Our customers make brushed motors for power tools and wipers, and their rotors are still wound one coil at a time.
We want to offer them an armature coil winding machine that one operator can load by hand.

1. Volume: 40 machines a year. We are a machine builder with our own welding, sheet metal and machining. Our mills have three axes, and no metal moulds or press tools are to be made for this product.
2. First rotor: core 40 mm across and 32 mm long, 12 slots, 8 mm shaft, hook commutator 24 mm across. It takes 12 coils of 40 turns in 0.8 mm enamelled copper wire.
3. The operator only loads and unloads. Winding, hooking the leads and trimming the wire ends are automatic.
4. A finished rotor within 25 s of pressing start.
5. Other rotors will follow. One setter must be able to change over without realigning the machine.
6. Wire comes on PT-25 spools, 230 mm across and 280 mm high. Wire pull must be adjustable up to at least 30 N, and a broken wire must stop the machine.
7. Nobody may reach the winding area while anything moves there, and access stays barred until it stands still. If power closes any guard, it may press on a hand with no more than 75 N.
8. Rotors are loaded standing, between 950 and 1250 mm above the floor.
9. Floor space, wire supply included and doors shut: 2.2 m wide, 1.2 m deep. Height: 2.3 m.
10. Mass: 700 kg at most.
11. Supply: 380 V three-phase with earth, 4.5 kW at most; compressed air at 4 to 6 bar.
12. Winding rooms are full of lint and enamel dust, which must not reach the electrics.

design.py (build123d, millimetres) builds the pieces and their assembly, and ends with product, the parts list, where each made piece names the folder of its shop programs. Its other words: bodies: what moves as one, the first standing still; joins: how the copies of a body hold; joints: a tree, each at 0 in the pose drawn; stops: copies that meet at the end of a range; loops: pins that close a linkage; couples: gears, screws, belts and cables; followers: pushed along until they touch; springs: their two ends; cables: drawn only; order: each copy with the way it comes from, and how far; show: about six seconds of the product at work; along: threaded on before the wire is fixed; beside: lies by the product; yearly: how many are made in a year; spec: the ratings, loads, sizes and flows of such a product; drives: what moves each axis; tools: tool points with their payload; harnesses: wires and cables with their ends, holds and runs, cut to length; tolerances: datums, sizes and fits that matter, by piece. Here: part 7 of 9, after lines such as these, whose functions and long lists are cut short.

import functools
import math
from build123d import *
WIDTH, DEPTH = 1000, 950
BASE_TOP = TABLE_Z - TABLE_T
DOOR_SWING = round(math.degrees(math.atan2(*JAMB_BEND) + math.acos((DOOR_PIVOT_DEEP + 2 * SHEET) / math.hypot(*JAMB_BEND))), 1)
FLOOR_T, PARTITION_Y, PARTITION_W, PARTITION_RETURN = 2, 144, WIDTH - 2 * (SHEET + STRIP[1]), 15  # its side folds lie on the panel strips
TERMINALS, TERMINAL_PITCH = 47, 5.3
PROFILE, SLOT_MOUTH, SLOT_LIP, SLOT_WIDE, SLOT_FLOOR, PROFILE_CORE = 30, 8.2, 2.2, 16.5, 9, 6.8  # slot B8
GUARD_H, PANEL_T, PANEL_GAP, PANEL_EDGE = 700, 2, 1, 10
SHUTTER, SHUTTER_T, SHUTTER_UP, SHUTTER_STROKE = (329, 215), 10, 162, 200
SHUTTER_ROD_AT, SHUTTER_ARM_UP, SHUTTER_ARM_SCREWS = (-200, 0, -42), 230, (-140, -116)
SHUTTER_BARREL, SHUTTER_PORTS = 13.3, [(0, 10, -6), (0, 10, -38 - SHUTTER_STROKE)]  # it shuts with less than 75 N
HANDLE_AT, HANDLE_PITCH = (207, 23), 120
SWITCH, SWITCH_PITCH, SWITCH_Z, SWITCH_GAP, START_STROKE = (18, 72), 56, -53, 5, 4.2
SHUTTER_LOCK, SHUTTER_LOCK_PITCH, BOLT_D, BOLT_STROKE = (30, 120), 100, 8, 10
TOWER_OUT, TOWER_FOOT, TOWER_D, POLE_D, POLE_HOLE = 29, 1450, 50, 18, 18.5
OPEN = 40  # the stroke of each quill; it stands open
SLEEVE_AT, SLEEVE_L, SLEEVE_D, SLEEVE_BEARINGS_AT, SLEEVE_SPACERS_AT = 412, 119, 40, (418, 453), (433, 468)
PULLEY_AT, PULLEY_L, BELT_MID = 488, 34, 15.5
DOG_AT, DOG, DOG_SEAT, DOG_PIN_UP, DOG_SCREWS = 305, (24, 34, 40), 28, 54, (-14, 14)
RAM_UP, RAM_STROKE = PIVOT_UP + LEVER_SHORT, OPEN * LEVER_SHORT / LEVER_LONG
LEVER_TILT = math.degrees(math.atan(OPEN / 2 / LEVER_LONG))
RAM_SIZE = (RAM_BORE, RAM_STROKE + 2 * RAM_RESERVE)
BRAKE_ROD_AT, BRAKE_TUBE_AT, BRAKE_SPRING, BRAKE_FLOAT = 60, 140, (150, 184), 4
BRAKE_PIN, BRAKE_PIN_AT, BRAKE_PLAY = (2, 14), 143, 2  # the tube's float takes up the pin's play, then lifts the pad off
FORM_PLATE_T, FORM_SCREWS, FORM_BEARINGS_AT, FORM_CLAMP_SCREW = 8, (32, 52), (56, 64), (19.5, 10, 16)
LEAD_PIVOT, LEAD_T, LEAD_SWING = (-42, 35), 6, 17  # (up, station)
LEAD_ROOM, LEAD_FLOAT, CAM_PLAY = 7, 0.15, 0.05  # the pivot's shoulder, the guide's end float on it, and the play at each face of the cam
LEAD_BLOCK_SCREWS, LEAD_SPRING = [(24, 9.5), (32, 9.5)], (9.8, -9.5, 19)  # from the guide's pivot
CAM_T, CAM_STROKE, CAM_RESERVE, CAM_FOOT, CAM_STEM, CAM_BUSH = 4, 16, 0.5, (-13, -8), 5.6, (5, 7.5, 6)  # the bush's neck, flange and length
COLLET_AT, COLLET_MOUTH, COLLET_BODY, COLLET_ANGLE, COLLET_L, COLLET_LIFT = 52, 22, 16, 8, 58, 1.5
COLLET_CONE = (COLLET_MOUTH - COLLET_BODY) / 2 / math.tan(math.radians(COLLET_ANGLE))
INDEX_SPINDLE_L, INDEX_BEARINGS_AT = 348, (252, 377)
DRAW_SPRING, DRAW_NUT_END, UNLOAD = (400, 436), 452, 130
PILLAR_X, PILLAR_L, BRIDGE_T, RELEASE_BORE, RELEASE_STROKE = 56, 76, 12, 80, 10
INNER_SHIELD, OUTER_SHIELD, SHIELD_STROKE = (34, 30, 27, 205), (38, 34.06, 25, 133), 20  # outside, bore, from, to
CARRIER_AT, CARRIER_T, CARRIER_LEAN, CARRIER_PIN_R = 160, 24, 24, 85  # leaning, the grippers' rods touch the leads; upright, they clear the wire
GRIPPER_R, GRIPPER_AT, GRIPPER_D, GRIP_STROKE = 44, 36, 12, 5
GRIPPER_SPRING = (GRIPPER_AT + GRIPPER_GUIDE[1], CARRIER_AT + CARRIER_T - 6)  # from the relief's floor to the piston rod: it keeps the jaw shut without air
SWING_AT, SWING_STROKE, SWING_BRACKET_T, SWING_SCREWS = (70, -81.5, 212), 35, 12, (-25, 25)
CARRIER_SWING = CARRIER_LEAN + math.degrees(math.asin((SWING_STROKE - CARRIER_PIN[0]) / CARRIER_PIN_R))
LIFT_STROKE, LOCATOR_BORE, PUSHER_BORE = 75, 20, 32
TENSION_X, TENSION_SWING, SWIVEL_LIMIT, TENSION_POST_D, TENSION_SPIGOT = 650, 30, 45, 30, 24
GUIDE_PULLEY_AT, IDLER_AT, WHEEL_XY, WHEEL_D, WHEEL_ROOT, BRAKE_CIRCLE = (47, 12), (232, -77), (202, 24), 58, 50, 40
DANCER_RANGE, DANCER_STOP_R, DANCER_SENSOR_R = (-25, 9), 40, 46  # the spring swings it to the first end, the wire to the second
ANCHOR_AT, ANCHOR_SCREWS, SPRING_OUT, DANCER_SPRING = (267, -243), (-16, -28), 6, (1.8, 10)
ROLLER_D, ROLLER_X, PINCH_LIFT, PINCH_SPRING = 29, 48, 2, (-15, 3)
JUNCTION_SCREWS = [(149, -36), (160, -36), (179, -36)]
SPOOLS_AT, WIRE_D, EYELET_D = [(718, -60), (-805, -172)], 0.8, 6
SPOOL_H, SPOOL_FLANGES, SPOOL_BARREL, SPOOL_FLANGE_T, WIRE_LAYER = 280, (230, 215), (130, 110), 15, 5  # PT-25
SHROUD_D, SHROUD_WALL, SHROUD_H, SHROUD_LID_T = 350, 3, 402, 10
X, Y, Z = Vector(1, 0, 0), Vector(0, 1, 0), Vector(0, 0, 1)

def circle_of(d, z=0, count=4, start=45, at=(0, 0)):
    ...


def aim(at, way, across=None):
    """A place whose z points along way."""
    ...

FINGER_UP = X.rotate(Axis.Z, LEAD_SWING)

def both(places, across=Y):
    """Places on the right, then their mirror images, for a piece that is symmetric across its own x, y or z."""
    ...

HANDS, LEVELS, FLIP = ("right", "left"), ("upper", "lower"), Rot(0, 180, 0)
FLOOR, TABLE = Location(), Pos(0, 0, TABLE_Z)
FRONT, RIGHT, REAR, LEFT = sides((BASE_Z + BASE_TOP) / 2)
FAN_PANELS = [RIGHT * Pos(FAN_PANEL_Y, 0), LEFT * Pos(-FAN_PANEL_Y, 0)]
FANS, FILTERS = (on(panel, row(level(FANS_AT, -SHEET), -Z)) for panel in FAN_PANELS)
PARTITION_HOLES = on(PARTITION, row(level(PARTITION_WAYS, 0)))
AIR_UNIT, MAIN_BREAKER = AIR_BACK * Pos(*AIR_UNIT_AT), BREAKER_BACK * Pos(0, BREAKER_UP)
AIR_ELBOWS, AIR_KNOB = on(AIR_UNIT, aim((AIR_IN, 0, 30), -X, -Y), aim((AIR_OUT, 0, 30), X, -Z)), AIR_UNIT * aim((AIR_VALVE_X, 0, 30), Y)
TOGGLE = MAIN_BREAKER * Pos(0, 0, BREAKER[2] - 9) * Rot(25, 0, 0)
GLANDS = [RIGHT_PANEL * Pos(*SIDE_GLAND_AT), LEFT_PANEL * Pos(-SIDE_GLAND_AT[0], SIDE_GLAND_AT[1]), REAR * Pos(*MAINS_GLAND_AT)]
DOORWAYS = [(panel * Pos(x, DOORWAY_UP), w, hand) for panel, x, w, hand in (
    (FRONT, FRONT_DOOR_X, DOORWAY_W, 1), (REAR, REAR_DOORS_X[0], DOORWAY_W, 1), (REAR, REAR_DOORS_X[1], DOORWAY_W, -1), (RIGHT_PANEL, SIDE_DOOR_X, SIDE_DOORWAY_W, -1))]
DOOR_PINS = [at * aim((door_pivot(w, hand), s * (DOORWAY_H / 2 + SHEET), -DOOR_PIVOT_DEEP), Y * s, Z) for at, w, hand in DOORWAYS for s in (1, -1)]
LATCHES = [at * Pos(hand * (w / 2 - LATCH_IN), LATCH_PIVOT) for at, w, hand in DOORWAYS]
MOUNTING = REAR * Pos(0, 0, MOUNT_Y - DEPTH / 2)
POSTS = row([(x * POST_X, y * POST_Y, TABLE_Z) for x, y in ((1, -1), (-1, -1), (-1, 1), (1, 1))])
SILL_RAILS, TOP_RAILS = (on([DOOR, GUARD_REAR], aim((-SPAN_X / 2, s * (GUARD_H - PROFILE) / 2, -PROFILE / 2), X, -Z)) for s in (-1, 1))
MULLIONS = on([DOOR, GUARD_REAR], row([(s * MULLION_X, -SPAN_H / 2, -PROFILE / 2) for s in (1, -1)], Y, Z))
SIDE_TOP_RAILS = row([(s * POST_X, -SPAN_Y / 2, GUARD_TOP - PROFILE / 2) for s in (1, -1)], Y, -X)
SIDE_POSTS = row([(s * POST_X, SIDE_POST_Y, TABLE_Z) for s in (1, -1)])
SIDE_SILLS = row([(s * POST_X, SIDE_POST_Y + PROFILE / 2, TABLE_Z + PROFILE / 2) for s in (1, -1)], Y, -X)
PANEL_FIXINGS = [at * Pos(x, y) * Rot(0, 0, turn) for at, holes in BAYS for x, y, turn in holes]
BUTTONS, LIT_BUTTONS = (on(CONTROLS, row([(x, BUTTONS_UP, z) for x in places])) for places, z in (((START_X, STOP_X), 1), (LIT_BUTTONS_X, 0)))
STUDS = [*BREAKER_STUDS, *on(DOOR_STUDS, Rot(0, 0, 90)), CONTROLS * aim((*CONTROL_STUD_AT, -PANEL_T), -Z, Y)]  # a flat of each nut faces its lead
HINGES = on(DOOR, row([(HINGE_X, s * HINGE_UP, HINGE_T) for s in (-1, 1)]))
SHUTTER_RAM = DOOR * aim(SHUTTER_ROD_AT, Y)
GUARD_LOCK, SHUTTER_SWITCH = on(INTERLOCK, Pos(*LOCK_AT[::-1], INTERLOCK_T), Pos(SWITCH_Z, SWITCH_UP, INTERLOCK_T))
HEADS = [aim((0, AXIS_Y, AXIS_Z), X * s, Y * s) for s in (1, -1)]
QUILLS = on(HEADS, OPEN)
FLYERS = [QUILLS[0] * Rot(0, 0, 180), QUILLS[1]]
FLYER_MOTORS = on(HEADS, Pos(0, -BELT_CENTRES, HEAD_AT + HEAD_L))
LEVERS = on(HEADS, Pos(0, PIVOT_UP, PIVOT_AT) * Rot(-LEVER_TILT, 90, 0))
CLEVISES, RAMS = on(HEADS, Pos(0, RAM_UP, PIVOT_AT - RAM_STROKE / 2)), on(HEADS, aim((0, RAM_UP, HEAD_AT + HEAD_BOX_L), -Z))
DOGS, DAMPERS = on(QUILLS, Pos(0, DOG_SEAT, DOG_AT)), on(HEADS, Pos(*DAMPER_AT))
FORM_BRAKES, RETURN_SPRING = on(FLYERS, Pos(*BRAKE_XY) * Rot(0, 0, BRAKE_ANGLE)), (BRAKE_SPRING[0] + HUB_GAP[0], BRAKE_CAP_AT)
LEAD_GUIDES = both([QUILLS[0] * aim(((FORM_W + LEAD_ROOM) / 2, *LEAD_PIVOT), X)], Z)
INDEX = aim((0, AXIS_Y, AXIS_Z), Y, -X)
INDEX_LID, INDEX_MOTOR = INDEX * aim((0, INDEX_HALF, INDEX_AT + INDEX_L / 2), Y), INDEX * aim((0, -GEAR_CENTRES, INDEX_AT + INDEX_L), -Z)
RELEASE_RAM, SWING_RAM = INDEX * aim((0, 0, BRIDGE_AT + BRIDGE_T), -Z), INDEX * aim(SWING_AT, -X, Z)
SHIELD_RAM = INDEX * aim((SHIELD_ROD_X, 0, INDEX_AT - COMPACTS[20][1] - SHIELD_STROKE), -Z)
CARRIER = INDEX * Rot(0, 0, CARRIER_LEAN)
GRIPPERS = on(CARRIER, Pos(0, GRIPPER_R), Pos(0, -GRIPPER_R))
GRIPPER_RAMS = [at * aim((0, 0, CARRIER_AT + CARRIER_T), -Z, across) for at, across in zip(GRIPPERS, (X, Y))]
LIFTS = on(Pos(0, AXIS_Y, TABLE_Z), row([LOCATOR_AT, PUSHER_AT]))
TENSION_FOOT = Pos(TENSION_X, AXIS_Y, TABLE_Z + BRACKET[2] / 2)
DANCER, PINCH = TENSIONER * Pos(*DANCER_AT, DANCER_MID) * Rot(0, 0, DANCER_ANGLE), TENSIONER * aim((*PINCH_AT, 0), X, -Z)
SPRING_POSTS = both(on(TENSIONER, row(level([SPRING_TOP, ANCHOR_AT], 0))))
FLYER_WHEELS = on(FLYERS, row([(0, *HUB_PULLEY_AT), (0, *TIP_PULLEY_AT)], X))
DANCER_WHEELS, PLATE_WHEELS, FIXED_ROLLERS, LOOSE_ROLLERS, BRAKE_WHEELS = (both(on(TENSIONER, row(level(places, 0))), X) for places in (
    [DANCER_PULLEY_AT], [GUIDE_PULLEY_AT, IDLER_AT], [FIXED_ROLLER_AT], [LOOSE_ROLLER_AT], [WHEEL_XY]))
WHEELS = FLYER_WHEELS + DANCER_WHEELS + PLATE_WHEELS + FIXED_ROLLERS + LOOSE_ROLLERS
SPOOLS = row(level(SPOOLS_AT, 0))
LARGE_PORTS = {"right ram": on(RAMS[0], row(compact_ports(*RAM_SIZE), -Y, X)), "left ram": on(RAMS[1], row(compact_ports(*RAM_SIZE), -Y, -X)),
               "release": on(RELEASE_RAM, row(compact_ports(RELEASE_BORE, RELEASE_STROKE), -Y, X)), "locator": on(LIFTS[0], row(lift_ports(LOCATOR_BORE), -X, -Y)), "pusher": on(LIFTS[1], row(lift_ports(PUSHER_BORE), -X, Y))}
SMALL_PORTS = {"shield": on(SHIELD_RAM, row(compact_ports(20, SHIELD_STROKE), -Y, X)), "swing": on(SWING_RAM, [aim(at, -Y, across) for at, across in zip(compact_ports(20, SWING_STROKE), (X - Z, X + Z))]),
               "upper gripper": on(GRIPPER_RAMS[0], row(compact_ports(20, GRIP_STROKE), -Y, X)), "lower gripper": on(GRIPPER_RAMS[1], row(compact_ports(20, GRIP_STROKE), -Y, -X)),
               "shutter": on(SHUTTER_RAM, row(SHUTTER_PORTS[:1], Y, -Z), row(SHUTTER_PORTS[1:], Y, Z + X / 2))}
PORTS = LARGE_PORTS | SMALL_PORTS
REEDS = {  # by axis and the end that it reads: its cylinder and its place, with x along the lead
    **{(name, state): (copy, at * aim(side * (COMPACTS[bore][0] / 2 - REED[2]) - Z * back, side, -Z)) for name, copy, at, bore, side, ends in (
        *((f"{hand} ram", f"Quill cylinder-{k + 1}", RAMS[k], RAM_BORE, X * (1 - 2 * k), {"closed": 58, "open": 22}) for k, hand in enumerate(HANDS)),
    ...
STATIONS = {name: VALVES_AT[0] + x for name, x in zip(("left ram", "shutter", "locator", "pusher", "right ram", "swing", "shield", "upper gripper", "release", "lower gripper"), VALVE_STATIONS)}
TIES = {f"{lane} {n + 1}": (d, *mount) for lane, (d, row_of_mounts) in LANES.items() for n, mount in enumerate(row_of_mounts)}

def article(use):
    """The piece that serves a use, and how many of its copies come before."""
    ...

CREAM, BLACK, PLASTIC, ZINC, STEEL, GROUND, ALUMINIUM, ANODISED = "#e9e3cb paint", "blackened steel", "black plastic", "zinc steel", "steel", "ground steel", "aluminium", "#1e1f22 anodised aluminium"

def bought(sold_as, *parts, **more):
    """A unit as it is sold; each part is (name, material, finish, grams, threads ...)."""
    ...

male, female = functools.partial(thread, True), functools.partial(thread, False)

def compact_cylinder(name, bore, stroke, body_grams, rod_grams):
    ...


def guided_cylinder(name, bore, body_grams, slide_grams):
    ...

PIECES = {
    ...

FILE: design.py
    **bought("two-channel safety relay 24 V for magnetic switches, automatic reset, 4 NO", ("Shutter relay", "PA6", "yellow plastic", 190)),
    **bought("safety timer relay 24 V for guard locks; its two contacts close 3 s after both inputs fall", ("Safety timer", "PA6", "yellow plastic", 190)),
    **bought("circuit breaker 3-pole C10 400 V", ("Branch breaker", "PA6", "white plastic", 204)),
    **bought("contactor 3-pole 9 A (20 A resistive) with mirror contact, coil 24 V DC", ("Contactor", "PA6", "grey plastic", 130)),
    **bought("feed-through screw terminal for 35 mm rail, 2.5 mm2 24 A", ("Terminal", "PA6", "grey plastic", 7)),
    **bought("earth bar, 8 ways 10 mm2", ("Earth bar", "brass", "brass", 70)),
    **bought("end cap for profile 30 x 30", ("Post cap", "PA6", PLASTIC, 3)),
    **bought("panel holder for profile 30, slot 8, M5", ("Panel block", "PA6", "grey plastic", 9, female(5, 0.8, -PANEL_T, -14))),
    **bought("touch panel 7 inch, 24 V 8 W, cut-out 172 x 134", ("Touch panel", "ABS", "#8d959b plastic", 560), ("Touch screen", "glass", "#c9d3d9 plastic", 40)),
    **bought("legend plate for 22 mm buttons", ("Legend plate", "ABS", "#4f9fd8 plastic", 1)),
    **bought("push button 22 mm, green, spring return", ("Start bezel", "PA6", PLASTIC, 8, male(22, 1.5, 0, -9)), ("Start button", "PC", "#138a55 plastic", 5)),
    **bought("emergency stop button 22 mm, 40 mm head, twist release", ("Stop bezel", "PA6", PLASTIC, 8, male(22, 1.5, 0, -9)), ("Stop button", "PC", "#d8342a plastic", 16)),
    **bought("ring nut M22x1.5 for push buttons", ("Button nut", "PA6", PLASTIC, 1, female(22, 1.5, 0, 4))),
    **bought("clip-on contact block for 22 mm buttons, two contacts, 24 V 3 A", ("Contact block", "PA6", PLASTIC, 28)),
    **bought("lit square push switch 16 mm, LED 24 V", ("Lit button", "PA6", "#5d5f63 plastic", 8, male(16, 1, 0, -12)), ("Button lens", "PC", "#f09a80 plastic", 1)),
    **bought("hex lock nut M16x1, 19 across flats, 4 high", ("Lit button nut", "PA6", PLASTIC, 1, female(16, 1, 0, 4))),
    **bought("profile hinge 56 x 56, zinc, countersunk M5", ("Jamb leaf", "zinc", "black paint", 70), ("Door leaf", "zinc", "black paint", 60)),
    **bought("quarter-turn slot nut M5 for slot 8", ("Hammer nut", "steel", ZINC, 3, female(5, 0.8, 1.6, -4.2))),
    **bought("bridge handle 120 centres, M6", ("Handle", "PA6", PLASTIC, 70, female(6, 1, 0, 12, [(0, s * HANDLE_PITCH / 2, 0) for s in (-1, 1)]))),
    **bought("large washer 5.3 x 25 x 2", ("Strike washer", "steel", ZINC, 7)),
    **bought("magnetic catch for profile 30, slot 8, 25 N", ("Door magnet", "PA6", PLASTIC, 25)),
    **bought("aluminium spacer 5.3 x 12 x 10", ("Pane spacer", "aluminium", ALUMINIUM, 2.5)),
    **bought("round air cylinder 12 x 200, magnetic piston, 68 N at 6 bar", ("Shutter cylinder", "stainless steel", "stainless steel", 105, male(16, 1.5, 0, 17), female(5, 0.8, 0, 5, SHUTTER_PORTS, -Y)),
             ("Shutter piston", "stainless steel", "stainless steel", 62, male(6, 1, SHUTTER_ARM_UP - 8, SHUTTER_ARM_UP + 8))),
    **bought("tongue interlock with guard locking, 1000 N, locked by spring, freed by solenoid 24 V 3 W, 2 NC, spring terminals", ("Guard lock", "PA6", "red plastic", 340)),
    **bought("angled tongue for guard lock", ("Lock tongue", "stainless steel", "stainless steel", 25)),
    **bought("coded safety switch with guard locking bolt, 1000 N, locked by spring, freed by solenoid 24 V 6 W, 2 NC shut only when locked, with lead",
             ("Shutter switch", "PBT", "red plastic", 190), ("Shutter bolt", "stainless steel", "stainless steel", 7)),
    **bought("coded actuator with steel socket for the locking bolt", ("Switch actuator", "PBT", "red plastic", 45)),
    **bought("signal tower 50 mm, 3 lights and buzzer, 24 V 6 W, on pole, spring terminals", ("Tower", "ABS", "#e6e0cc plastic", 260), ("Tower pole", "aluminium", ALUMINIUM, 80, male(POLE_D, 1.5, 0, 45)),
             ("Green lens", "PC", "#12914f plastic", 25), ("Amber lens", "PC", "#f07818 plastic", 25), ("Red lens", "PC", "#d01f24 plastic", 25)),
    **bought("hex lock nut M18x1.5, 24 across flats, 6 high", ("Pole nut", "steel", ZINC, 11, female(POLE_D, 1.5, 0, 6))),
    **bought("metal-cased rod wiper 62 x 70 x 5, NBR", ("Quill wiper", "rubber NBR", "black rubber", 12)),
    **bought("bearing preload wave washer 46.5 x 39, free height 3, 150 N at 2", ("Wave washer", "spring steel", STEEL, 2)),
    **bought("inductive sensor M8 x 50, 24 V PNP, 2 mm, with lead", ("Home sensor", "brass", "nickel", 20, male(8, 1, 0, 50))),
    **bought("straight cone grease nipple M6 x 1", ("Grease nipple", "steel", ZINC, 3, male(6, 1, 0, -6))),
    **bought("slotted round nut KM5, M25x1.5", ("Spindle nut", "steel", STEEL, 25, female(25, 1.5, 0, 7))),
    **bought("slotted round nut KM6, M30x1.5", ("Index nut", "steel", STEEL, 43, female(30, 1.5, 0, 7))),
    **bought("slotted round nut KM8, M40x1.5", ("Sleeve nut", "steel", STEEL, 85, female(40, 1.5, 0, 9))),
    **bought("ceramic wire eyelet 3.5 x 6, flange 9", *((f"{name} eyelet", "ceramic Al2O3", "#e8b8c0 ceramic", 0.6) for name in ("Post", "Lid"))),
    **bought("ceramic wire eyelet 3.5 x 10, flange 13", ("Tail eyelet", "ceramic Al2O3", "#e8b8c0 ceramic", 1.7)),
    **bought("ceramic wire eyelet 3.5 x 14, flange 17", ("Nose eyelet", "ceramic Al2O3", "#e8b8c0 ceramic", 3.4)),
    **bought("oil-filled plain bush ISO 2795, 12 x 16 x 10", ("Lever bush", "sintered bronze", "bronze", 6)),
    **bought("oil-filled plain bush 8 x 12, cut to 15.5", ("Dancer bush", "sintered bronze", "bronze", 6.5)),
    **bought("shaft circlip DIN 471 12 x 1, groove 11.5 x 1.1", ("Pivot clip", "spring steel", BLACK, 0.5), ("Hub clip", "spring steel", BLACK, 0.5), flexible=True),
    **bought("shaft circlip DIN 471 45 x 1.75, groove 42.5 x 1.85", ("Carrier clip", "spring steel", BLACK, 7.5), flexible=True),
    **compact_cylinder("Quill", *RAM_SIZE, 690, 105), **compact_cylinder("Release", RELEASE_BORE, RELEASE_STROKE, 1240, 140), **compact_cylinder("Shield", 20, SHIELD_STROKE, 152, 29),
    **compact_cylinder("Gripper", 20, GRIP_STROKE, 118, 20), **compact_cylinder("Swing", 20, SWING_STROKE, 185, 39),
    **bought("miniature shock absorber M12 x 1 with cap, stroke 10, 9 N m", ("Damper", "steel", BLACK, 36, male(12, 1, 0, -52)), ("Damper rod", "steel", "chrome", 4)),
    **bought("parallel key DIN6885 A 12 x 8 x 28, steel C45", ("Sleeve key", "steel C45", STEEL, 19)),
    **bought("parallel key DIN6885 A 8 x 7 x 22, steel C45", ("Index key", "steel C45", STEEL, 9)),
    **bought("timing pulley round-tooth 5 mm, 48 teeth, belt 25, two flanges, bore 40 with keyway", ("Flyer pulley", "aluminium", ALUMINIUM, 280)),
    **bought("timing pulley round-tooth 5 mm, 60 teeth, belt 25, no flanges, bore 22 with keyway", ("Motor pulley", "aluminium", ALUMINIUM, 540, female(6, 1, 14.3, 47, [(0, 0, BELT_MID)], -X))),
    **bought("timing belt round-tooth 5 mm, 25 wide, endless, 700 long, 140 teeth", ("Belt", "rubber", "black rubber", 65), flexible=True),
    **bought("AC servo motor 130 flange, 1.5 kW, 2000 rpm, with spring-set holding brake 10 N m, 24 V 12 W", ("Flyer motor", "aluminium", "black paint", 7400), ("Flyer motor shaft", "steel", STEEL, 780)),
    **bought("AC servo motor 80 flange, 0.75 kW, 3000 rpm, absolute encoder", ("Index motor", "aluminium", "black paint", 2088), ("Index motor shaft", "steel", STEEL, 312)),
    **bought("slotted spring pin ISO 8752, 2.5 x 12", ("Form pin", "spring steel", BLACK, 0.3)),
    **bought("slotted spring pin ISO 8752, 3 x 8", ("Collet pin", "spring steel", BLACK, 0.3)),
    **bought("urethane bush 6 x 14 x 7, 80 Shore A", ("Dancer buffer", "rubber PU", "#8f9fa6 rubber", 1)),
    **bought("dog-point set screw ISO 4028, M10 x 16, 45H, with locking patch", ("Swivel stop", "alloy steel 42CrMo4", BLACK, 6, male(10, 1.5, 0, -11))),
    **bought("rubber pad 8 x 5", ("Brake pad", "rubber", "black rubber", 0.3)),
    **bought("compression spring 0.8 x 7.5, free length 42, 1.3 N/mm", ("Brake spring", "spring steel", STEEL, 1.1)),
    **bought("compression spring 0.8 x 14.2, free length 30, 0.4 N/mm", ("Return spring", "spring steel", STEEL, 1)),
    **bought("slotted spring pin ISO 8752, 2 x 14", ("Brake pin", "spring steel", BLACK, 0.2)),
    **bought("compression spring 0.4 x 5, free length 40, 0.15 N/mm", ("Guide spring", "spring steel", STEEL, 0.3)),
    **bought("compression spring 1.3 x 9, free length 140, 1.4 N/mm", ("Gripper spring", "spring steel", STEEL, 12)),
    **bought("compression spring 1 x 10, free length 24, 2.3 N/mm", ("Pinch spring", "spring steel", STEEL, 1.4)),
    **bought("extension spring 1.8 x 10, free length 330, 1.1 N/mm, initial tension 25 N", ("Dancer spring", "spring steel", STEEL, 92), flexible=True),
    **bought("die spring heavy duty, hole 25, rod 12.5, 44 long, 187 N/mm", ("Draw spring", "spring steel", "red paint", 66)),
    **bought("armature core 40 x 32, 12 slots, with shaft and hook commutator", ("Armature", "steel", STEEL, 250), ("Commutator", "copper", "copper", 28), prop=True),
    **guided_cylinder("Lift", LOCATOR_BORE, 720, 430), **guided_cylinder("Pusher", PUSHER_BORE, 1330, 1150),
    **bought("laser sensor with background suppression, 300 mm, class 1, 24 V PNP, with lead", ("Rotor sensor", "PBT", PLASTIC, 12)),
    **bought("adjustable clamping lever M8 x 40, lever 63 mm, zinc", ("Lever stud", "steel", BLACK, 24, male(8, 1.25, 0, -40)), ("Lever grip", "zinc", "#e2672c paint", 48)),
    **bought("shoulder screw 5 x 7, M4", ("Guide pivot", "steel", BLACK, 4, male(4, 0.7, -LEAD_ROOM, -LEAD_ROOM - 6))),
    **bought("hardened dowel pin ISO 8734, 4 x 10, 60 HRC", ("Cam pin", "bearing steel 100Cr6", GROUND, 1)),
    **bought("shoulder screw 8 x 16, M6", ("Dancer pivot", "steel", BLACK, 14, male(6, 1, 0, -11))),
    **bought("spring post M4, 7 x 10, grooved", ("Spring post", "steel", ZINC, 3, male(4, 0.7, 0, -6))),
    **bought("inductive sensor M8 x 30, 24 V PNP, 2 mm on all metals (factor 1)", ("Wire sensor", "brass", "nickel", 14, male(8, 1, 0, -30))),
    **bought("hysteresis brake 1 N m, 24 V 6 W, shaft 8", ("Tension brake", "steel", BLACK, 1770, female(4, 0.7, 0, -10, circle_of(BRAKE_CIRCLE, count=3, start=90))), ("Tension brake shaft", "steel", STEEL, 30)),
    **bought("wool felt wiper pad 54 x 24 x 4, two holes", ("Felt", "felt", "#4a4640 felt", 1.5)),
    **bought("nylon cable clip for 8.6 mm, hole 4.3", ("Cable clip", "PA6", PLASTIC, 0.8)),
    **bought("push-on edge clip 28 long, for plate 6", ("Edge clip", "PA6", PLASTIC, 1.1)),
    **bought("knurled brass thumb screw M4 x 4, head 14", ("Wiper knob", "brass", "brass", 6, male(4, 0.7, 0, 4))),
    **bought("junction box 50 x 20 x 22, 5 screw terminals", ("Junction box", "PA6", PLASTIC, 25, female(3, 0.5, 0, -8, [(x - JUNCTION_SCREWS[0][0], 0, 0) for x, _ in JUNCTION_SCREWS]))),
    **bought(f"enamelled copper wire {WIRE_D} mm on spool PT-25", ("Spool", "PS", PLASTIC, 1000), ("Wire pack", "copper", "#a83c14 copper", 3200), prop=True)}


# ======== Bodies, joins and joints


def copies(listing, k=0):
    """The k-th set of the copies in a listing such as "Quill, 2 Dog screw"; a name with its number stands as it is."""
    found = []
    for item in listing.split(", "):
        count, use = item.split(" ", 1) if item[0].isdigit() else (1, item)
        name, before = article(use)
        found += [item] if item[-1].isdigit() or item[0] == "@" else [f"{name}-{before + k * int(count) + n + 1}" for n in range(int(count))]
    return found


def spot(frame, *at):
    return [round(v, 3) for v in (frame * Pos(*at)).position]


def heading(frame, way):
    return [round(v, 5) for v in (frame * Pos(*way)).position - frame.position]


def join(how, first, second, sets=1):
    """Each of the first copies to each of the second, set by set."""
    return [[a, b, how] for k in range(sets) for a in copies(first, k) for b in copies(second, k)]


def joint(name, kind, on, frame, way=Z, **more):
    """It moves the body of its own name."""
    return {"name": name, "type": kind, "on": on, "moves": name, "at": spot(frame), "axis": heading(frame, way), **more}


def stop(name, at, between, k=0):
    return {"joint": name, "at": at, "between": copies(between, k)}

DOOR_NAMES = ("front", "rear right", "rear left", "side")
DOOR_LEAVES, DOOR_PANELS = copies("3 Cabinet door, Louvred door"), copies("Front panel, Rear panel, Rear panel, Right panel")
LATCH_UNITS = [[*copies("Latch case, Latch handle", k), release] for k, release in enumerate(copies("Latch button-1, 2 Lock barrel, Latch button-2"))]
STUD_HOSTS = [*copies("Breaker recess, Breaker recess"), *(host for pair in zip(DOOR_LEAVES, DOOR_PANELS) for host in pair), "Control panel-1"]
WHEEL_TYRES, WHEEL_AXLES = copies("10 Wire pulley, 4 Pinch roller"), copies("4 Flyer axle, 2 Dancer axle, 6 Plate axle, 2 Roller pin")
WHEEL_SPACERS = [[spacer] for spacer in copies("6 Short spacer, 6 Long spacer")] + [copies("2 Short spacer", k) for k in (3, 4)]
WHEEL_JOINTS = [(f"{hand} {name}", f"{hand} {carrier}") for carrier, names in (
    ("spindle", ("hub pulley", "tip pulley")), ("dancer", ("dancer pulley",)), ("tensioner", ("guide pulley", "idler pulley")), ("tensioner", ("fixed roller",)), ("pinch", ("loose roller",))) for hand in HANDS for name in names]
THROTTLE_COPIES = {name: copies(f"2 {size} throttle", k) for size, ports in (("Large", LARGE_PORTS), ("Small", SMALL_PORTS)) for k, name in enumerate(ports)}
TIE_COPIES = dict(zip(TIES, copies(f"{len(TIES)} Tie mount")))
REED_COPIES = dict(zip(REEDS, copies(f"{len(REEDS)} Reed switch")))
REEDS_ON = {name: [reed for reed in REEDS if reed[0] == name] for name in STATIONS}
CAMS = copies("Right cam, Left cam")
PARTITION_GROMMETS = "2 Lead grommet, 2 Partition grommet, Valve grommet"
WAY_GROMMETS = "3 Servo grommet, Loom grommet, 2 Grommet"
HANDED_BODIES = {
    "flyer": "Drive sleeve, 2 Sleeve bearing inner, 2 Sleeve spacer, Sleeve key, Flyer pulley, Sleeve nut",
    "motor": "Flyer motor shaft, Motor pulley, Pulley set screw",
    "spindle": "Flyer spindle, 2 Nose bearing inner, Tail bearing inner, Spindle spacer, Spindle nut, Nose eyelet, Tail eyelet, Stop collar, Collar screw, Flyer hub, 2 Hub clamp screw, Hub set screw, "
               "Flyer arm, 2 Arm screw, Balance weight, Tip weight, 2 Weight screw, 2 Short spacer, 2 Pulley bearing inner, 2 Flyer axle, 2 Form bearing inner, Hub clip, Return spring",
    "quill": "Quill, Wave washer, Ring nut, 2 Nose bearing outer, Tail bearing outer, Quill dog, 2 Dog screw, Dog pin",
    "lever": "Quill lever, Lever bush", "ram": "Quill piston, Clevis, Clevis pin, Clevis clip", "damper": "Damper rod",
    "form": "Winding form, Form plate, 2 Form bearing outer, Form clamp screw, Form pin, 4 Form screw, 2 Form dowel, Form weight, 2 Form weight screw, Guide pivot, Guide block, 2 Cam bush, 2 Block screw",
    "lead guide": "Lead guide, Cam pin, Lead finger, Lead blade, 2 Blade screw", "form brake": "Brake rod, Brake pad", "brake tube": "Brake tube, Brake cap, Brake spring, Brake pin",
    "tensioner": "Tension post, 2 Post eyelet, Tension plate, 3 Post screw, Edge clip, Dancer pivot, Spring anchor, 2 Anchor screw, Dancer spring, Dancer nut, Dancer stop, Dancer buffer, Bumper bracket, Bumper pad, 2 Bumper screw, Wire sensor, Sensor nut, Tension brake, 3 Brake screw, "
                 "Pinch block, 2 Pinch block screw, Pinch spring, Spring seat, Pinch screw, Pinch nut, Pinch knob, Wiper base, 2 Felt, Wiper strap, Wiper knob, 2 Wiper screw, Junction box, 3 Junction screw, Cable clip, Clip screw",
    "dancer": "Dancer arm, Dancer bush, Dancer weight, Spring clamp, Spring clamp screw",
    "pinch": "Pinch plunger", "brake wheel": "Brake wheel, Tension brake shaft, Wheel set screw", "wire supply": "Spool, Wire pack", "shroud": "Shroud, Shroud lid, Lid eyelet"}


def bodies():
    found = {"frame": ["Table-1"], **{f"{hand} {name}": copies(listing, k) for name, listing in HANDED_BODIES.items() for k, hand in enumerate(HANDS)}}
    for k, hand in enumerate(HANDS):
        for n, name in enumerate(("dancer", "tensioner")):
            found[f"{hand} {name}"] += copies("Spring post, Dancer weight screw", 2 * k + n)
        found[f"{hand} dancer"] += copies("Board screw", 4 + k)
        found[f"{hand} cam"] = [CAMS[k], *copies("Guide spring", k)]
        found[f"{hand} tensioner"] += [TIE_COPIES[f"{hand} {name} 1"] for name in ("plate", "sensor")]
    for k, (name, carrier) in enumerate(WHEEL_JOINTS):
        found[name] = [WHEEL_TYRES[k], *copies("Pulley bearing outer", k)]
        if k >= len(FLYER_WHEELS):
            found[carrier] += [*copies("Pulley bearing inner", k), WHEEL_AXLES[k], *WHEEL_SPACERS[k]]
    for k, name in enumerate(DOOR_NAMES):
        found |= {f"{name} door": [DOOR_LEAVES[k], *LATCH_UNITS[k][::2], *copies("Earth stud, Earth nut", STUD_HOSTS.index(DOOR_LEAVES[k]))], f"{name} latch": [LATCH_UNITS[k][1], *copies("Latch cam, Cam screw", k)]}
    for k, name in enumerate(LEVELS):
        found |= {f"{name} gripper": copies("Gripper rod, Gripper piston", k), f"{name} fan": copies("Fan rotor", k)}
    carried = {"carrier": [copy for name in ("upper gripper", "lower gripper") for copy in (*THROTTLE_COPIES[name], REED_COPIES[name, "shut"])], "guard door": THROTTLE_COPIES["shutter"]}
    return found | {name: copies(listing) + carried.get(name, []) for name, listing in {
        "index": "Index spindle, 2 Index bearing inner, Index spacer, Index wheel, Index key, Index nut, Collet pin, Draw spring",
        "index motor": "Index motor shaft, Index pinion, Pinion set screw", "collet": "Collet, Draw rod, Draw nut", "armature": "Armature, Commutator", "release": "Release piston, Release button",
        "shield": "Outer shield, Shield yoke, Shield rod, Yoke screw, Shield piston", "swing": "Swing piston, Swing eye",
        "carrier": "Gripper carrier, Carrier pin, 2 Gripper tube, 2 Gripper spring, 2 Gripper cylinder, 8 Gripper cylinder screw",
        "locator": "Lift slide, Locator plate, Slot key, 2 Slot key screw, 4 Lift plate screw", "pusher": "Pusher slide, Pusher bar, 4 Pusher bar screw, 2 Push pin, 2 Push pin nut",
        "guard door": "Guard door, 2 Door leaf, 4 Leaf screw, 4 Leaf nut, Handle, 2 Handle screw, 2 Strike washer, 2 Strike, 2 Strike screw, Pane, 12 Pane spacer, 12 Pane screw, "
                      "2 Shutter guide, 2 Shutter bar, Shutter bracket, 3 Shutter bracket screw, Shutter cylinder, Tongue plate, Lock tongue, Clip screw-3, Clip screw-4",
        "shutter": "Shutter, Shutter arm, Switch arm, 4 Shutter screw, Switch actuator, 2 Actuator screw, Shutter piston", "shutter bolt": "Shutter bolt", "main switch": "Breaker toggle", "air valve": "Air knob", "start": "Start button", "emergency stop": "Stop button"}.items()}


PROFILES = list(zip(copies("Tower post, 3 Corner post, 2 Sill rail, 2 Top rail, Control mullion, 3 Mullion, 2 Side top rail, 2 Side post, 2 Side sill"),
                    POSTS + SILL_RAILS + TOP_RAILS + MULLIONS + SIDE_TOP_RAILS + SIDE_POSTS + SIDE_SILLS))


def profile_behind(fixing):
    """The profile in whose slot a panel holder sits."""
    core = Vector(spot(fixing, PANEL_EDGE + PROFILE / 2, 0, -PROFILE / 2))
    return min(PROFILES, key=lambda bar: (core - bar[1].position).cross(bar[1].z_axis.direction).length)[0]


JOINS = [
    *join("weld", "Leg", "Foot plate", 4), *join("weld", "Long rail-1, Long rail-2, Front panel", "Leg-1, Leg-3"), *join("weld", "Long rail-3, Long rail-4, Rear panel", "Leg-2, Leg-4"),
    *join("weld", "Side rail-1, Side rail-2", "Leg-3, Leg-4"), *join("weld", "Side rail-3, Side rail-4", "Leg-1, Leg-2"), *join("weld", "Long rail-5, Long rail-6", "Side rail-2, Side rail-4"),
    *join("weld", "Gusset-1, Gusset-3", "Long rail-2"), *join("weld", "Gusset-2, Gusset-4", "Long rail-4"), *join("weld", "Gusset-1, Gusset-2", "Side rail-4"), *join("weld", "Gusset-3, Gusset-4", "Side rail-2"),
    *join("weld", "Floor", "Long rail-1, Long rail-3, Side rail-1, Side rail-3"), *join("weld", "Partition", "Floor, Long rail-6, 4 Plate boss, Panel strip-1, Panel strip-4"), *join("weld", "2 Panel strip", "2 Side rail", 2),
    *join("weld", "Right panel", "Side rail-1, Side rail-2"), *join("weld", "Left panel", "Side rail-3, Side rail-4"), *join("weld", "Air recess, Breaker recess", "Front panel"),
    *([tab, panel, "weld"] for tab, panel in zip(copies("4 Door stop"), DOOR_PANELS)), *([case, leaf, "snap"] for (case, *_), leaf in zip(LATCH_UNITS, DOOR_LEAVES)),
    *join("snap", "2 Small plug, Large plug", "Front panel"), *join("snap", WAY_GROMMETS, "Table"), *join("snap", "Cable bush", "Tower post"), *join("press", "4 Standoff", "Mounting plate"),
    *join("snap", "Power supply, Circuit protector, Controller, Extension module, Safety relay, Safety timer, Shutter relay", "Device rail-1"), *join("snap", "3 Branch breaker, 2 Contactor, Control breaker", "Device rail-2"),
    *join("snap", "2 Terminal cover", "Main breaker"), *join("snap", "2 Slot grommet", "Breaker recess"), *join("snap", f"2 End stop, {TERMINALS} Terminal", "Device rail-3"),
    *join("snap", "Upper duct cover", "Upper duct"), *join("snap", "Lower duct cover", "Lower duct"), *join("snap", PARTITION_GROMMETS, "Partition"),
    *join("weld", "8 Jamb corner", "Rear panel"), *join("glue", "2 Door seal", "Rear panel"),
    *([f"Earth stud-{k + 1}", host, "weld"] for k, host in enumerate(STUD_HOSTS)),
    *([REED_COPIES[name], cylinder, "snap"] for name, (cylinder, _) in REEDS.items()),
    *([f"Panel block-{k + 1}", profile_behind(at), "snap"] for k, at in enumerate(PANEL_FIXINGS)), *([cap, post, "press"] for cap, (post, _) in zip(copies("4 Post cap"), PROFILES)),
    *join("glue", "Cover bush-1", "Belt cover-1, Lid eyelet-3"), *join("glue", "Cover bush-2", "Belt cover-2, Lid eyelet-4"),
    *join("weld", "Belt shield", "Belt panel", 2), *join("snap", "Door magnet-1", "Sill rail"), *join("snap", "Door magnet-2", "Top rail"), *join("snap", "Touch panel", "Control panel"), *join("glue", "Touch screen", "Touch panel"),
    *join("glue", "Air gauge", "Air unit"),
    *join("clamp", "Contact block-1", "Start bezel"), *join("clamp", "Contact block-2", "Stop bezel"),
    *join("press", "6 Housing dowel", "Table"), *join("press", "Liner", "Flyer housing, Quill wiper", 2), *join("press", "2 Nose bearing inner, Tail bearing inner", "Flyer spindle", 2),
    *join("press", "2 Sleeve bearing inner", "Drive sleeve", 2), *join("glue", "Nose eyelet, Tail eyelet", "Flyer spindle", 2), *join("press", "Dog pin", "Quill dog", 2),
    *join("press", "Liner pin, Lever pivot", "Flyer housing", 2), *join("snap", "2 Pivot clip", "Lever pivot", 2),
    *join("press", "Lever bush", "Quill lever", 2), *join("press", "Lever bush-3", "Flyer housing-1"), *join("press", "Lever bush-4", "Flyer housing-2"), *join("clamp", "Flyer hub", "Flyer spindle", 2), *join("press", "2 Form bearing inner", "Flyer hub", 2),
    *join("clamp", "Form plate", "2 Form bearing outer", 2), *join("press", "Form pin, 2 Form dowel", "Form plate", 2), *join("press", "Cam pin", "Lead guide", 2), *join("glue", "Brake pad", "Brake rod", 2), *join("press", "Brake cap, Brake pin", "Brake tube", 2),
    *([f"Pulley bearing outer-{k + 1}", tyre, "press"] for k, tyre in enumerate(WHEEL_TYRES)),
    *join("press", "2 Index bearing inner, Collet pin", "Index spindle"), *join("press", "Commutator", "Armature"), *join("press", "Outer shield", "Shield yoke"),
    *join("press", "2 Gripper tube, Carrier pin", "Gripper carrier"),
    *join("glue", "2 Post eyelet", "Tension post", 2), *join("press", "Edge clip", "Tension plate", 2), *join("press", "Dancer bush", "Dancer arm", 2),
    *join("press", "Dancer stop", "Tension plate", 2), *join("press", "Dancer buffer", "Dancer stop", 2), *join("glue", "Bumper pad", "Bumper bracket", 2), *join("press", "Roller pin", "Pinch plunger", 2),
    *([TIE_COPIES[name], host, "glue"] for name, (_, host, _) in TIES.items()), *join("linked", "Wire pack", "Spool", 2), *join("rests", "Shroud lid", "Shroud", 2), *join("glue", "Lid eyelet", "Shroud lid", 2)]

IN_THE_WAY = {"side": {"right wire supply": SHROUD_D}}  # of a door
SWIVEL_RANGE = [-SWIVEL_LIMIT - TENSION_SWING, SWIVEL_LIMIT - TENSION_SWING]


def handed_joints(k, hand):
    s = 1 - 2 * k
    part = lambda name, kind, on, frame, way=Z, **more: joint(f"{hand} {name}", kind, on and f"{hand} {on}" or "frame", frame, way, **more)
    return [part("flyer", "hinge", None, HEADS[k] * Pos(0, 0, SLEEVE_BEARINGS_AT[1])), part("motor", "hinge", None, FLYER_MOTORS[k]),
            part("spindle", "slide", "flyer", HEADS[k] * Pos(0, 0, SLEEVE_BEARINGS_AT[1]), range=[-OPEN, 0]), part("quill", "slide", None, HEADS[k] * Pos(0, 0, DOG_AT), range=[-OPEN, 0]),
            part("lever", "hinge", None, LEVERS[k], range=[0, round(2 * LEVER_TILT, 2)]), part("ram", "slide", None, RAMS[k], -Z, range=[0, RAM_STROKE]),
            part("damper", "slide", None, DAMPERS[k], range=[-10, 0]), part("form", "hinge", "spindle", QUILLS[k] * Pos(0, 0, FORM_BEARINGS_AT[1]), holds_by=copies("Brake pad, Form plate", k)),
            # the brake ties an open form to its standing flyer, and the locator squares it; a closed one is free of the brake and held by the core that it hugs
            part("brake tube", "slide", "spindle", FORM_BRAKES[k] * Pos(0, 0, BRAKE_SPRING[0]), range=[0, BRAKE_FLOAT]),
            part("form brake", "slide", "brake tube", FORM_BRAKES[k] * Pos(0, 0, BRAKE_PIN_AT), range=[-BRAKE_PLAY, BRAKE_PLAY]),
            part("cam", "slide", "form", LEAD_GUIDES[k] * Pos(*LEAD_BLOCK_SCREWS[0], s * (LEAD_ROOM + CAM_T) / 2), X, range=[0, CAM_STROKE + CAM_RESERVE]),
            part("lead guide", "hinge", "form", LEAD_GUIDES[k], -Z, range=[0, LEAD_SWING]),
            part("tensioner", "hinge", None, both([TENSION_FOOT], X)[k], Z * s, range=SWIVEL_RANGE, holds_by=[f"{hand.title()} bracket-1", *copies("Tension post", k)]),
            part("dancer", "hinge", "tensioner", both([DANCER])[k], Z * s, range=list(DANCER_RANGE), holds_by="load"),
            part("pinch", "slide", "tensioner", both([PINCH])[k], range=[-PINCH_LIFT, 0]), part("brake wheel", "hinge", "tensioner", BRAKE_WHEELS[k]),
            # spool and shroud stand loose on the floor; the shroud lifts off for a change of spool, and both are carried aside for the side door
            part("wire supply", "slide", None, SPOOLS[k], X * s, range=[0, SHROUD_D], loose=True), part("shroud", "slide", "wire supply", SPOOLS[k], range=[0, SPOOL_H + 10], loose=True)]


def turn_flyers(angle):
    """The forms stand still while the flyers turn."""
    return {f"{hand} {name}": s * angle for hand in HANDS for name, s in (("flyer", 1), ("form", -1))}


JOINTS = [
    *(j for k, hand in enumerate(HANDS) for j in handed_joints(k, hand)), *(joint(name, "hinge", carrier, at) for (name, carrier), at in zip(WHEEL_JOINTS, WHEELS)),
    joint("index", "hinge", "frame", INDEX * Pos(0, 0, INDEX_BEARINGS_AT[0])), joint("index motor", "hinge", "frame", INDEX_MOTOR, -Z),
    joint("collet", "slide", "index", INDEX * Pos(0, 0, COLLET_AT + COLLET_CONE), -Z, range=[0, COLLET_LIFT]), joint("release", "slide", "frame", RELEASE_RAM, range=[0, RELEASE_STROKE]),
    joint("armature", "slide", "collet", INDEX * Pos(0, 0, COLLET_AT), -Z, range=[0, UNLOAD], comes_out=True, after={"release": RELEASE_STROKE}),
    joint("shield", "slide", "frame", SHIELD_RAM, -Z, range=[0, SHIELD_STROKE]), joint("swing", "slide", "frame", SWING_RAM, range=[0, SWING_STROKE]),
    joint("carrier", "hinge", "frame", CARRIER * Pos(0, 0, CARRIER_AT), -Z, range=[0, round(CARRIER_SWING, 2)]),
    *(joint(f"{name} gripper", "slide", "carrier", at, range=[0, GRIP_STROKE]) for name, at in zip(LEVELS, GRIPPER_RAMS)),
    *(joint(name, "slide", "frame", at, range=[0, LIFT_STROKE], after=turn_flyers(90)) for name, at in zip(("locator", "pusher"), LIFTS)),
    joint("guard door", "hinge", "frame", HINGES[0], -Y, range=[0, 180], holds_by=["Door magnet-1", "Strike-1"]), joint("shutter", "slide", "guard door", SHUTTER_RAM, -Z, range=[0, SHUTTER_STROKE]),
    joint("shutter bolt", "slide", "frame", SHUTTER_SWITCH, range=[0, BOLT_STROKE], after={"shutter": SHUTTER_STROKE}),
    *(joint(f"{name} door", "hinge", "frame", pin, Z * -hand, range=[0, DOOR_SWING], after={f"{name} latch": 90, **IN_THE_WAY.get(name, {})}) for name, pin, (_, _, hand) in zip(DOOR_NAMES, DOOR_PINS[::2], DOORWAYS)),
    *(joint(f"{name} latch", "hinge", f"{name} door", LATCHES[k], Z * DOORWAYS[k][2], range=[0, 90], holds_by=LATCH_UNITS[k][:2]) for k, name in enumerate(DOOR_NAMES)),
    *(joint(f"{name} fan", "hinge", "frame", at) for name, at in zip(LEVELS, FANS)),
    joint("main switch", "hinge", "frame", TOGGLE, -X, range=[0, 50], holds_by=["Main breaker-1", "Breaker toggle-1"]),
    joint("air valve", "hinge", "frame", AIR_KNOB, range=[0, 90], holds_by=["Air unit-1", "Air knob-1"]),
    joint("start", "slide", "frame", BUTTONS[0], -Z, range=[0, START_STROKE]), joint("emergency stop", "slide", "frame", BUTTONS[1], -Z, range=[0, 6], holds_by=["Stop bezel-1", "Stop button-1"])]

STOPS = [
    *(s for k, hand in enumerate(HANDS) for s in (
        stop(f"{hand} quill", 0, "Quill, Flyer housing", k), stop(f"{hand} spindle", -OPEN, "Stop collar, Drive sleeve", k),
        stop(f"{hand} lead guide", 0, "Lead guide, Guide block", k), *(stop(f"{hand} cam", end, f"{CAMS[k]}, {bush}") for end, bush in zip((CAM_STROKE + CAM_RESERVE, 0), copies("2 Cam bush", k))),
        *(stop(f"{hand} form brake", end, "Brake rod, Brake pin", k) for end in (-BRAKE_PLAY, BRAKE_PLAY)),
        stop(f"{hand} brake tube", BRAKE_FLOAT, "Brake tube, Flyer hub", k), stop(f"{hand} pinch", -PINCH_LIFT, "Pinch plunger, Pinch knob", k),
        *(stop(f"{hand} tensioner", end, "Tension post, Swivel stop", k) for end in SWIVEL_RANGE),
        *(stop(f"{hand} dancer", end, f"Dancer arm, {buffer}", k) for end, buffer in zip(DANCER_RANGE, copies("Bumper pad, Dancer buffer", k))))),
    *(s for k, name in enumerate(DOOR_NAMES) for s in (stop(f"{name} door", 0, f"{DOOR_LEAVES[k]}, Door stop", k), stop(f"{name} door", DOOR_SWING, f"{DOOR_LEAVES[k]}, {DOOR_PANELS[k]}"))),
    stop("collet", 0, "Collet, Index spindle"), stop("collet", COLLET_LIFT, "Draw nut, Index spindle"), stop("guard door", 0, "Strike, Door magnet"), stop("guard door", 180, "Door leaf, Jamb leaf")]


def spring(copy, first, second, frame, start, end):
    return {"copy": copy, "from": [first, spot(frame, 0, 0, start)], "to": [second, spot(frame, 0, 0, end)]}


SPRINGS = [spring("Draw spring-1", "index", "collet", INDEX, *DRAW_SPRING),
           *(spring(f"Gripper spring-{k + 1}", "carrier", f"{name} gripper", GRIPPERS[k], *GRIPPER_SPRING) for k, name in enumerate(LEVELS)), *(s for k, hand in enumerate(HANDS) for s in (
    spring(f"Brake spring-{k + 1}", f"{hand} brake tube", f"{hand} form brake", FORM_BRAKES[k], *BRAKE_SPRING[::-1]),
    spring(f"Return spring-{k + 1}", f"{hand} spindle", f"{hand} brake tube", FORM_BRAKES[k], *RETURN_SPRING),
    spring(f"Guide spring-{k + 1}", f"{hand} form", f"{hand} cam", LEAD_GUIDES[k] * aim((0, LEAD_SPRING[0], 0), X), *LEAD_SPRING[:0:-1]),
    spring(f"Pinch spring-{k + 1}", f"{hand} tensioner", f"{hand} pinch", both([PINCH])[k], *PINCH_SPRING),
    {"copy": f"Dancer spring-{k + 1}", "from": [f"{hand} tensioner", spot(SPRING_POSTS[2 * k + 1], 0, 0, SPRING_OUT)], "to": [f"{hand} dancer", spot(SPRING_POSTS[2 * k], 0, 0, SPRING_OUT)]}))]


def drive(name, by, rated, peak, speed, k=0, brake=False):
    return {"joint": name, "by": copies(by, k), "rated": rated, "peak": peak, "speed": speed, "brake": brake}


# Cylinders are rated at 5 bar and peak at 6 bar.
DRIVES = [
    *(drive(f"{hand} flyer", "Flyer motor, Flyer motor shaft", 5.7, 17.2, 15000, k, brake=True) for k, hand in enumerate(HANDS)),
    *(drive(f"{hand} ram", "Quill cylinder, Quill piston", 881, 1057, 100, k) for k, hand in enumerate(HANDS)),
    drive("index", "Index motor, Index motor shaft", 7, 21, 3600), drive("release", "Release cylinder, Release piston", 2513, 3016, 50),
    drive("shield", "Shield cylinder, Shield piston", 118, 141, 100), drive("swing", "Swing cylinder, Swing piston", 157, 188, 100),
    *(drive(f"{name} gripper", "Gripper cylinder, Gripper piston", 118, 141, 50, k) for k, name in enumerate(LEVELS)),
    drive("locator", "Lift cylinder, Lift slide", 157, 188, 300), drive("pusher", "Pusher cylinder, Pusher slide", 402, 483, 300),
    drive("shutter", "Shutter cylinder, Shutter piston", 56, 68, 400), drive("shutter bolt", "Shutter switch, Shutter bolt", 4, 6, 100)]


# ======== Order of assembly. Every nut, screw and rod end on a spindle, flyer, form or piston rod is set with medium-strength threadlocker.


def steps(frame, k, *moves):
    """A move is a listing, (listing, the way it comes from, travel), (listing, path), or ready steps."""
    found = []
    for move in moves:
        if isinstance(move, list):
            found += move
        elif isinstance(move, str):
            found.append({"put": copies(move, k)})
        elif len(move) == 2:
            found.append({"put": copies(move[0], k), "path": [heading(frame, leg) for leg in move[1]]})
        else:
            found.append({"put": copies(move[0], k), "from": heading(frame, move[1]), "travel": move[2]})
    return found


def aside(name, frame, k, entry, *moves):
    """A group that is built aside and then comes in by entry: (way, travel) or (path,)."""
    return [{"group": name, "steps": steps(frame, k, *moves)}, *steps(frame, k, ("@" + name, *entry))]


def fit_wheel(k):
    wheel = (WHEEL_TYRES[k], ("Pulley bearing outer, Pulley bearing inner", Z, 12))
    back, *front = WHEEL_SPACERS[k]
    if front:  # it runs in a fork
        return steps(WHEELS[k], k, aside(WHEEL_JOINTS[k][0], WHEELS[k], k, (Y, 40), *wheel, (back, -Z, 10), (front[0], Z, 10)), (WHEEL_AXLES[k], Z, 25))
    return steps(WHEELS[k], k, (back, Z, 40), aside(WHEEL_JOINTS[k][0], WHEELS[k], k, (Z, 40), *wheel), (WHEEL_AXLES[k], Z, 50))


def fit_ties(*hosts):
    """All mounts that look the same way go on in one step."""
    faces = {}
    for name, (_, host, at) in TIES.items():
        if host.startswith(hosts):
            faces.setdefault(tuple(heading(at, Z)), []).append(TIE_COPIES[name])
    return [{"put": names, "from": list(out), "travel": 50} for out, names in faces.items()]


def fit_base_ties():
    """From above, by way of the middle of their compartment."""
    middle = lambda at: Vector(0, 300 if at.position.Y > PARTITION_Y else -250, 500) - Vector(spot(at, 0, 0, 30))
    return [{"put": [TIE_COPIES[name]], "path": [heading(at, Z * 30), heading(FLOOR, middle(at)), [0, 0, 300]]}
            for name, (_, host, at) in TIES.items() if at.position.Z < BASE_TOP and host != "Mounting plate-1"]


def fit_studs(host):
    return [step for k, at in enumerate(STUDS) if STUD_HOSTS[k] == host for step in steps(at, k, ("Earth stud", Z, 70), ("Earth nut", Z, 70))]


def fit_throttles(*names):
    return [step for name in names for copy, at in zip(THROTTLE_COPIES[name], PORTS[name]) for step in steps(at, 0, (copy, Z, 10))]


def fit_reeds(*names):
    return [step for name in names for reed in REEDS_ON[name] for step in steps(REEDS[reed][1], 0, (REED_COPIES[reed], Z, 15))]


def base_steps():
    return steps(FLOOR, 0, "Long rail-1", ("Leg-1, Leg-3", -Y, 60), ("Side rail-1, Side rail-3", Y, 30), ("Leg-2, Leg-4", Y, 30), ("Long rail-3", Y, 60), ("4 Foot plate", -Z, 30),
                 ("Floor", Z, 630), ("Long rail-2, Long rail-4", Z, 60), ("Side rail-2, Side rail-4", Z, 60), ("Long rail-5, Long rail-6, 4 Gusset", Z, 60), ("Partition", X, WIDTH), ("4 Plate boss", Y, 340),
                 *(steps(at, k, ("2 Panel strip", Z, 30)) for k, at in enumerate(FAN_PANELS)),
                 aside("front wall", FRONT, 0, (Z, 160), "Front panel", ("Air recess, Breaker recess, Door stop-1", -Z, 30), fit_studs("Breaker recess-1"), fit_studs("Front panel-1")),
                 aside("rear wall", REAR, 0, (Z, 40), "Rear panel", ("Door stop-2, Door stop-3, 8 Jamb corner", -Z, 30), fit_studs("Rear panel-1")),
                 aside("right wall", RIGHT, 0, (Z, 40), "Right panel", ("Door stop-4", -Z, 30), fit_studs("Right panel-1")), ("Left panel", -X, 40), ("2 Door seal", Y, 30), fit_base_ties(),
                 *((grommet, [Y * 80, X * math.copysign(100, at.position.X)]) for grommet, at in zip(copies(PARTITION_GROMMETS), PARTITION_HOLES)),
                 ("Dump valve", [-Y * 100, Z * 400]), ("2 Dump valve screw", [-Y * 100, Z * 400]), ("2 Dump valve nut", Y, 340),
                 *(aside(f"foot {'abcd'[k]}", FLOOR, k, (-Z, 45), "Levelling foot", ("Foot nut", Z, 60)) for k in range(4)),
                 aside("air supply", AIR_UNIT, 0, (Z, 150), "Air unit, 2 Air bowl, Air gauge, Air knob", ("Air elbow-1", -X, 12), ("Air elbow-2", X, 12)), ("2 Air unit screw", -Y, 160), ("2 Air unit nut", Y, 20),
                 ("2 Slot grommet", -Y, 100), ("Main breaker, Breaker toggle", -Y, 100), ("2 Breaker screw", -Y, 110), ("2 Breaker nut", Y, 20), ("2 Small plug, Large plug", -Y, 20),
                 *(steps(at, k, ("Gland", Z, 20), ("Gland nut", -Z, 110)) for k, at in enumerate(GLANDS[:2])), ("Mains gland", Y, 20), ("Mains gland nut", -Y, 110),
                 aside("switchgear", MOUNTING, 0, (-X, 920), "Mounting plate", ("4 Standoff", -Z, 20), ("2 Flyer drive, Index drive, 3 Device rail, Upper duct, Lower duct, Earth bar, Brake board", Z, 30),
                       ("12 Drive screw, 12 Rail screw, 2 Earth bar screw, 4 Board screw", Z, 190), fit_ties("Mounting plate")), ("4 Mounting screw", Y, 30),
                 ("Power supply, Circuit protector, Controller, Extension module, Safety relay, Safety timer, Shutter relay, 3 Branch breaker, 2 Contactor, Control breaker", Y, 30), *(steps(FLOOR, k, ("Terminal", Y, 130)) for k in range(TERMINALS)),
                 ("2 End stop", Y, 130), ("Upper duct cover, Lower duct cover", Y, 130),
                 aside("fan wall", FAN_PANELS[0], 0, (Z, 50), "Fan panel", *(steps(RIGHT, k, ("Fan frame, Fan rotor", -Z, 20), ("4 Fan screw", Z, 20)) for k in range(2)),
                       *(steps(RIGHT, k, ("2 Fan nut", [-Z * 8, X * (30 if k % 2 else -30)])) for k in range(4))),
                 aside("filter wall", FAN_PANELS[1], 1, (Z, 30), "Fan panel", ("Filter mat-1, Filter mat-2, Filter frame-1, Filter frame-2", -Z, 20), ("8 Fan screw", Z, 20), ("8 Fan nut", -Z, 20)),
                 *(steps(at, k, ("8 Fan panel screw", Z, 20)) for k, at in enumerate(FAN_PANELS)),
                 *(steps(at, k, aside(f"{DOOR_NAMES[k]} door", at, k, ([Z * 40],), DOOR_LEAVES[k], fit_studs(DOOR_LEAVES[k]), (", ".join(LATCH_UNITS[k]), Z, 30)), ("2 Door washer", Z, 20),
                         *(steps(at, n, ("Door pin", [Y * s * 12, -Z * 100]), ("Door clip", -Z, 100)) for n, s in ((2 * k, 1), (2 * k + 1, -1))), ("Latch cam", -Z, 150), ("Cam screw", -Z, 150)) for k, (at, _, _) in enumerate(DOORWAYS)),
                 ("Table", Z, 30), fit_ties("Table"), (f"4 Table screw, {WAY_GROMMETS}, Valve island, Right bracket, Left bracket", Z, 40), ("2 Valve screw, Earth screw, 4 Bracket screw", Z, 70),
                 aside("lifts", FLOOR, 0, (Z, 30), "Lift base", ("Lift cylinder, Lift slide", Z, 170), ("Pusher cylinder, Pusher slide", Z, 170), ("4 Lift foot screw, 4 Pusher foot screw", -Z, 60),
                       ("Rotor sensor", -Y, 15), ("2 Sensor screw", -Y, 25)), ("4 Lift base screw", Z, 40),
                 ("Pusher bar", Y, 55), aside("locator", FLOOR, 0, (Z, 40), "Locator plate", ("Slot key", Z, 15), ("2 Slot key screw", -Z, 25)),
                 ("4 Lift plate screw, 4 Pusher bar screw", Z, 50), *(aside(f"{hand} push pin", FLOOR, k, (Z, 20), "Push pin", ("Push pin nut", -Z, 20)) for k, hand in enumerate(HANDS)), fit_reeds("locator", "pusher"), fit_throttles("locator", "pusher"),
                 ("2 Terminal cover", -Y, 100), ("2 Terminal cover screw", -Y, 40))


def head_steps(k, hand):
    head, flyer, guide, side = HEADS[k], FLYERS[k], LEAD_GUIDES[k], Z * (1 - 2 * k)
    bearing = lambda name, n: f"{name} bearing outer-{2 * k + n}, {name} bearing inner-{2 * k + n}"
    return aside(f"{hand} head", head, k, (Y, 250), "Flyer housing", ("Liner", -Z, 160), ("Liner pin", X, 30), ("Quill wiper", -Z, 15), ("Grease nipple", X, 12),
                 aside(f"{hand} sleeve", head, k, (Z, 70), "Drive sleeve", (bearing("Sleeve", 1), Z, 120), (f"Sleeve spacer-{2 * k + 1}, Outer spacer", Z, 110), (bearing("Sleeve", 2), Z, 90), (f"Sleeve spacer-{2 * k + 2}", Z, 70)),
                 ("Home sensor", Y, 45), ("Home sensor nut", Y, 25), ("Bearing cap", Z, 70), ("4 Cap screw", Z, 30), ("Sleeve key", Y, 12), ("Flyer pulley", Z, 50), ("Sleeve nut", Z, 15),
                 aside(f"{hand} quill", head, k, (-Z, 370), "Flyer spindle", (bearing("Nose", 1), Z, 380), (bearing("Nose", 2), Z, 370), ("Spindle spacer", Z, 350), ("Quill", Z, 390), ("Ring nut", -Z, 60),
                       ("Wave washer", Z, 230), ("Tail bearing outer, Tail bearing inner", Z, 230), ("Spindle nut", Z, 220), ("Nose eyelet", -Z, 10), ("Tail eyelet", Z, 10)),
                 steps(flyer, k, ("Stop collar", Z, 25), ("Collar screw", Y, 40)),
                 aside(f"{hand} dog", head, k, (Y, 190), "Quill dog", ("Dog pin", X, 30)), ("2 Dog screw", Y, 190),
                 ("Damper, Damper rod", -Z, 80), ("Damper nut", [Z * 60, Y * 140]), (f"Lever bush-{k + 3}", -Z, 20),
                 aside(f"{hand} ram", head, k, (Z, 205), "Quill cylinder, Quill piston", ("Clevis", -Z, 20)), ("4 Quill cylinder screw", Z, 100),
                 aside(f"{hand} lever", LEVERS[k], k, (Y, 180), "Quill lever", ("Lever bush", Z, 15)), ("Lever pivot", X, 130),
                 steps(LEVERS[k], k, (f"Pivot clip-{2 * k + 1}", -Z, 10), (f"Pivot clip-{2 * k + 2}", Z, 10)),
                 ("Clevis pin", [X * 28, Y * 50]), ("Clevis clip", Y, 50),
                 ("Head lid", Y, 20), ("4 Lid screw", Y, 20),
                 aside(f"{hand} motor", head, k, (Z, 170), "Flyer motor, Flyer motor shaft", ("Motor plate", Z, 70), ("4 Flyer motor screw", -Z, 170), ("Motor pulley", Z, 45), ("Pulley set screw", Y, 45)),
                 ("4 Motor plate screw", Z, 40), [{"put": copies("Belt", k), "in_place": "wound"}],
                 aside(f"{hand} flyer", flyer, k, (-Z, 80), "Flyer hub", ("Flyer arm", X, 60), ("2 Arm screw, Balance weight, Tip weight", X, 60), ("2 Weight screw", -X, 25), fit_wheel(2 * k), fit_wheel(2 * k + 1),
                       ("Brake tube", [-Z * 40, X * 30]), ("Return spring", Z, 30), ("Brake cap", Z, 15), ("Brake spring", -Z, 115), ("Brake rod", -Z, 90), steps(FORM_BRAKES[k], k, ("Brake pin", Y, 20)), ("Brake pad", -Z, 10),
                       (bearing("Form", 2), -Z, 25), (bearing("Form", 1), -Z, 20), ("Hub clip", -Z, 10)),
                 steps(flyer, k, ("2 Hub clamp screw", -Y, 50), ("Hub set screw", -X, 25)),
                 aside(f"{hand} form", head, k, (-Z, 30), "Winding form", ("Form plate", Z, 20), ("4 Form screw, 2 Form dowel", Z, 30), ("Form clamp screw", Y, 40), ("Form pin", Z, 15),
                       steps(guide, k, ("Lead guide", side, 15), ("Guide pivot, Cam pin", side, 20), *[("Lead finger", X, 10), ("Lead blade", X, 10)][::1 - 2 * k], ("2 Blade screw", FINGER_UP, 15)),
                       aside(f"{hand} guide block", guide, k, (side, 15), "Guide block", ("Guide spring", -X, 15), (CAMS[k], -X, 35)),
                       steps(guide, k, ("2 Cam bush", side, 10), ("2 Block screw", side, 25), ("Form weight", -side, 20), ("2 Form weight screw", -side, 25))))
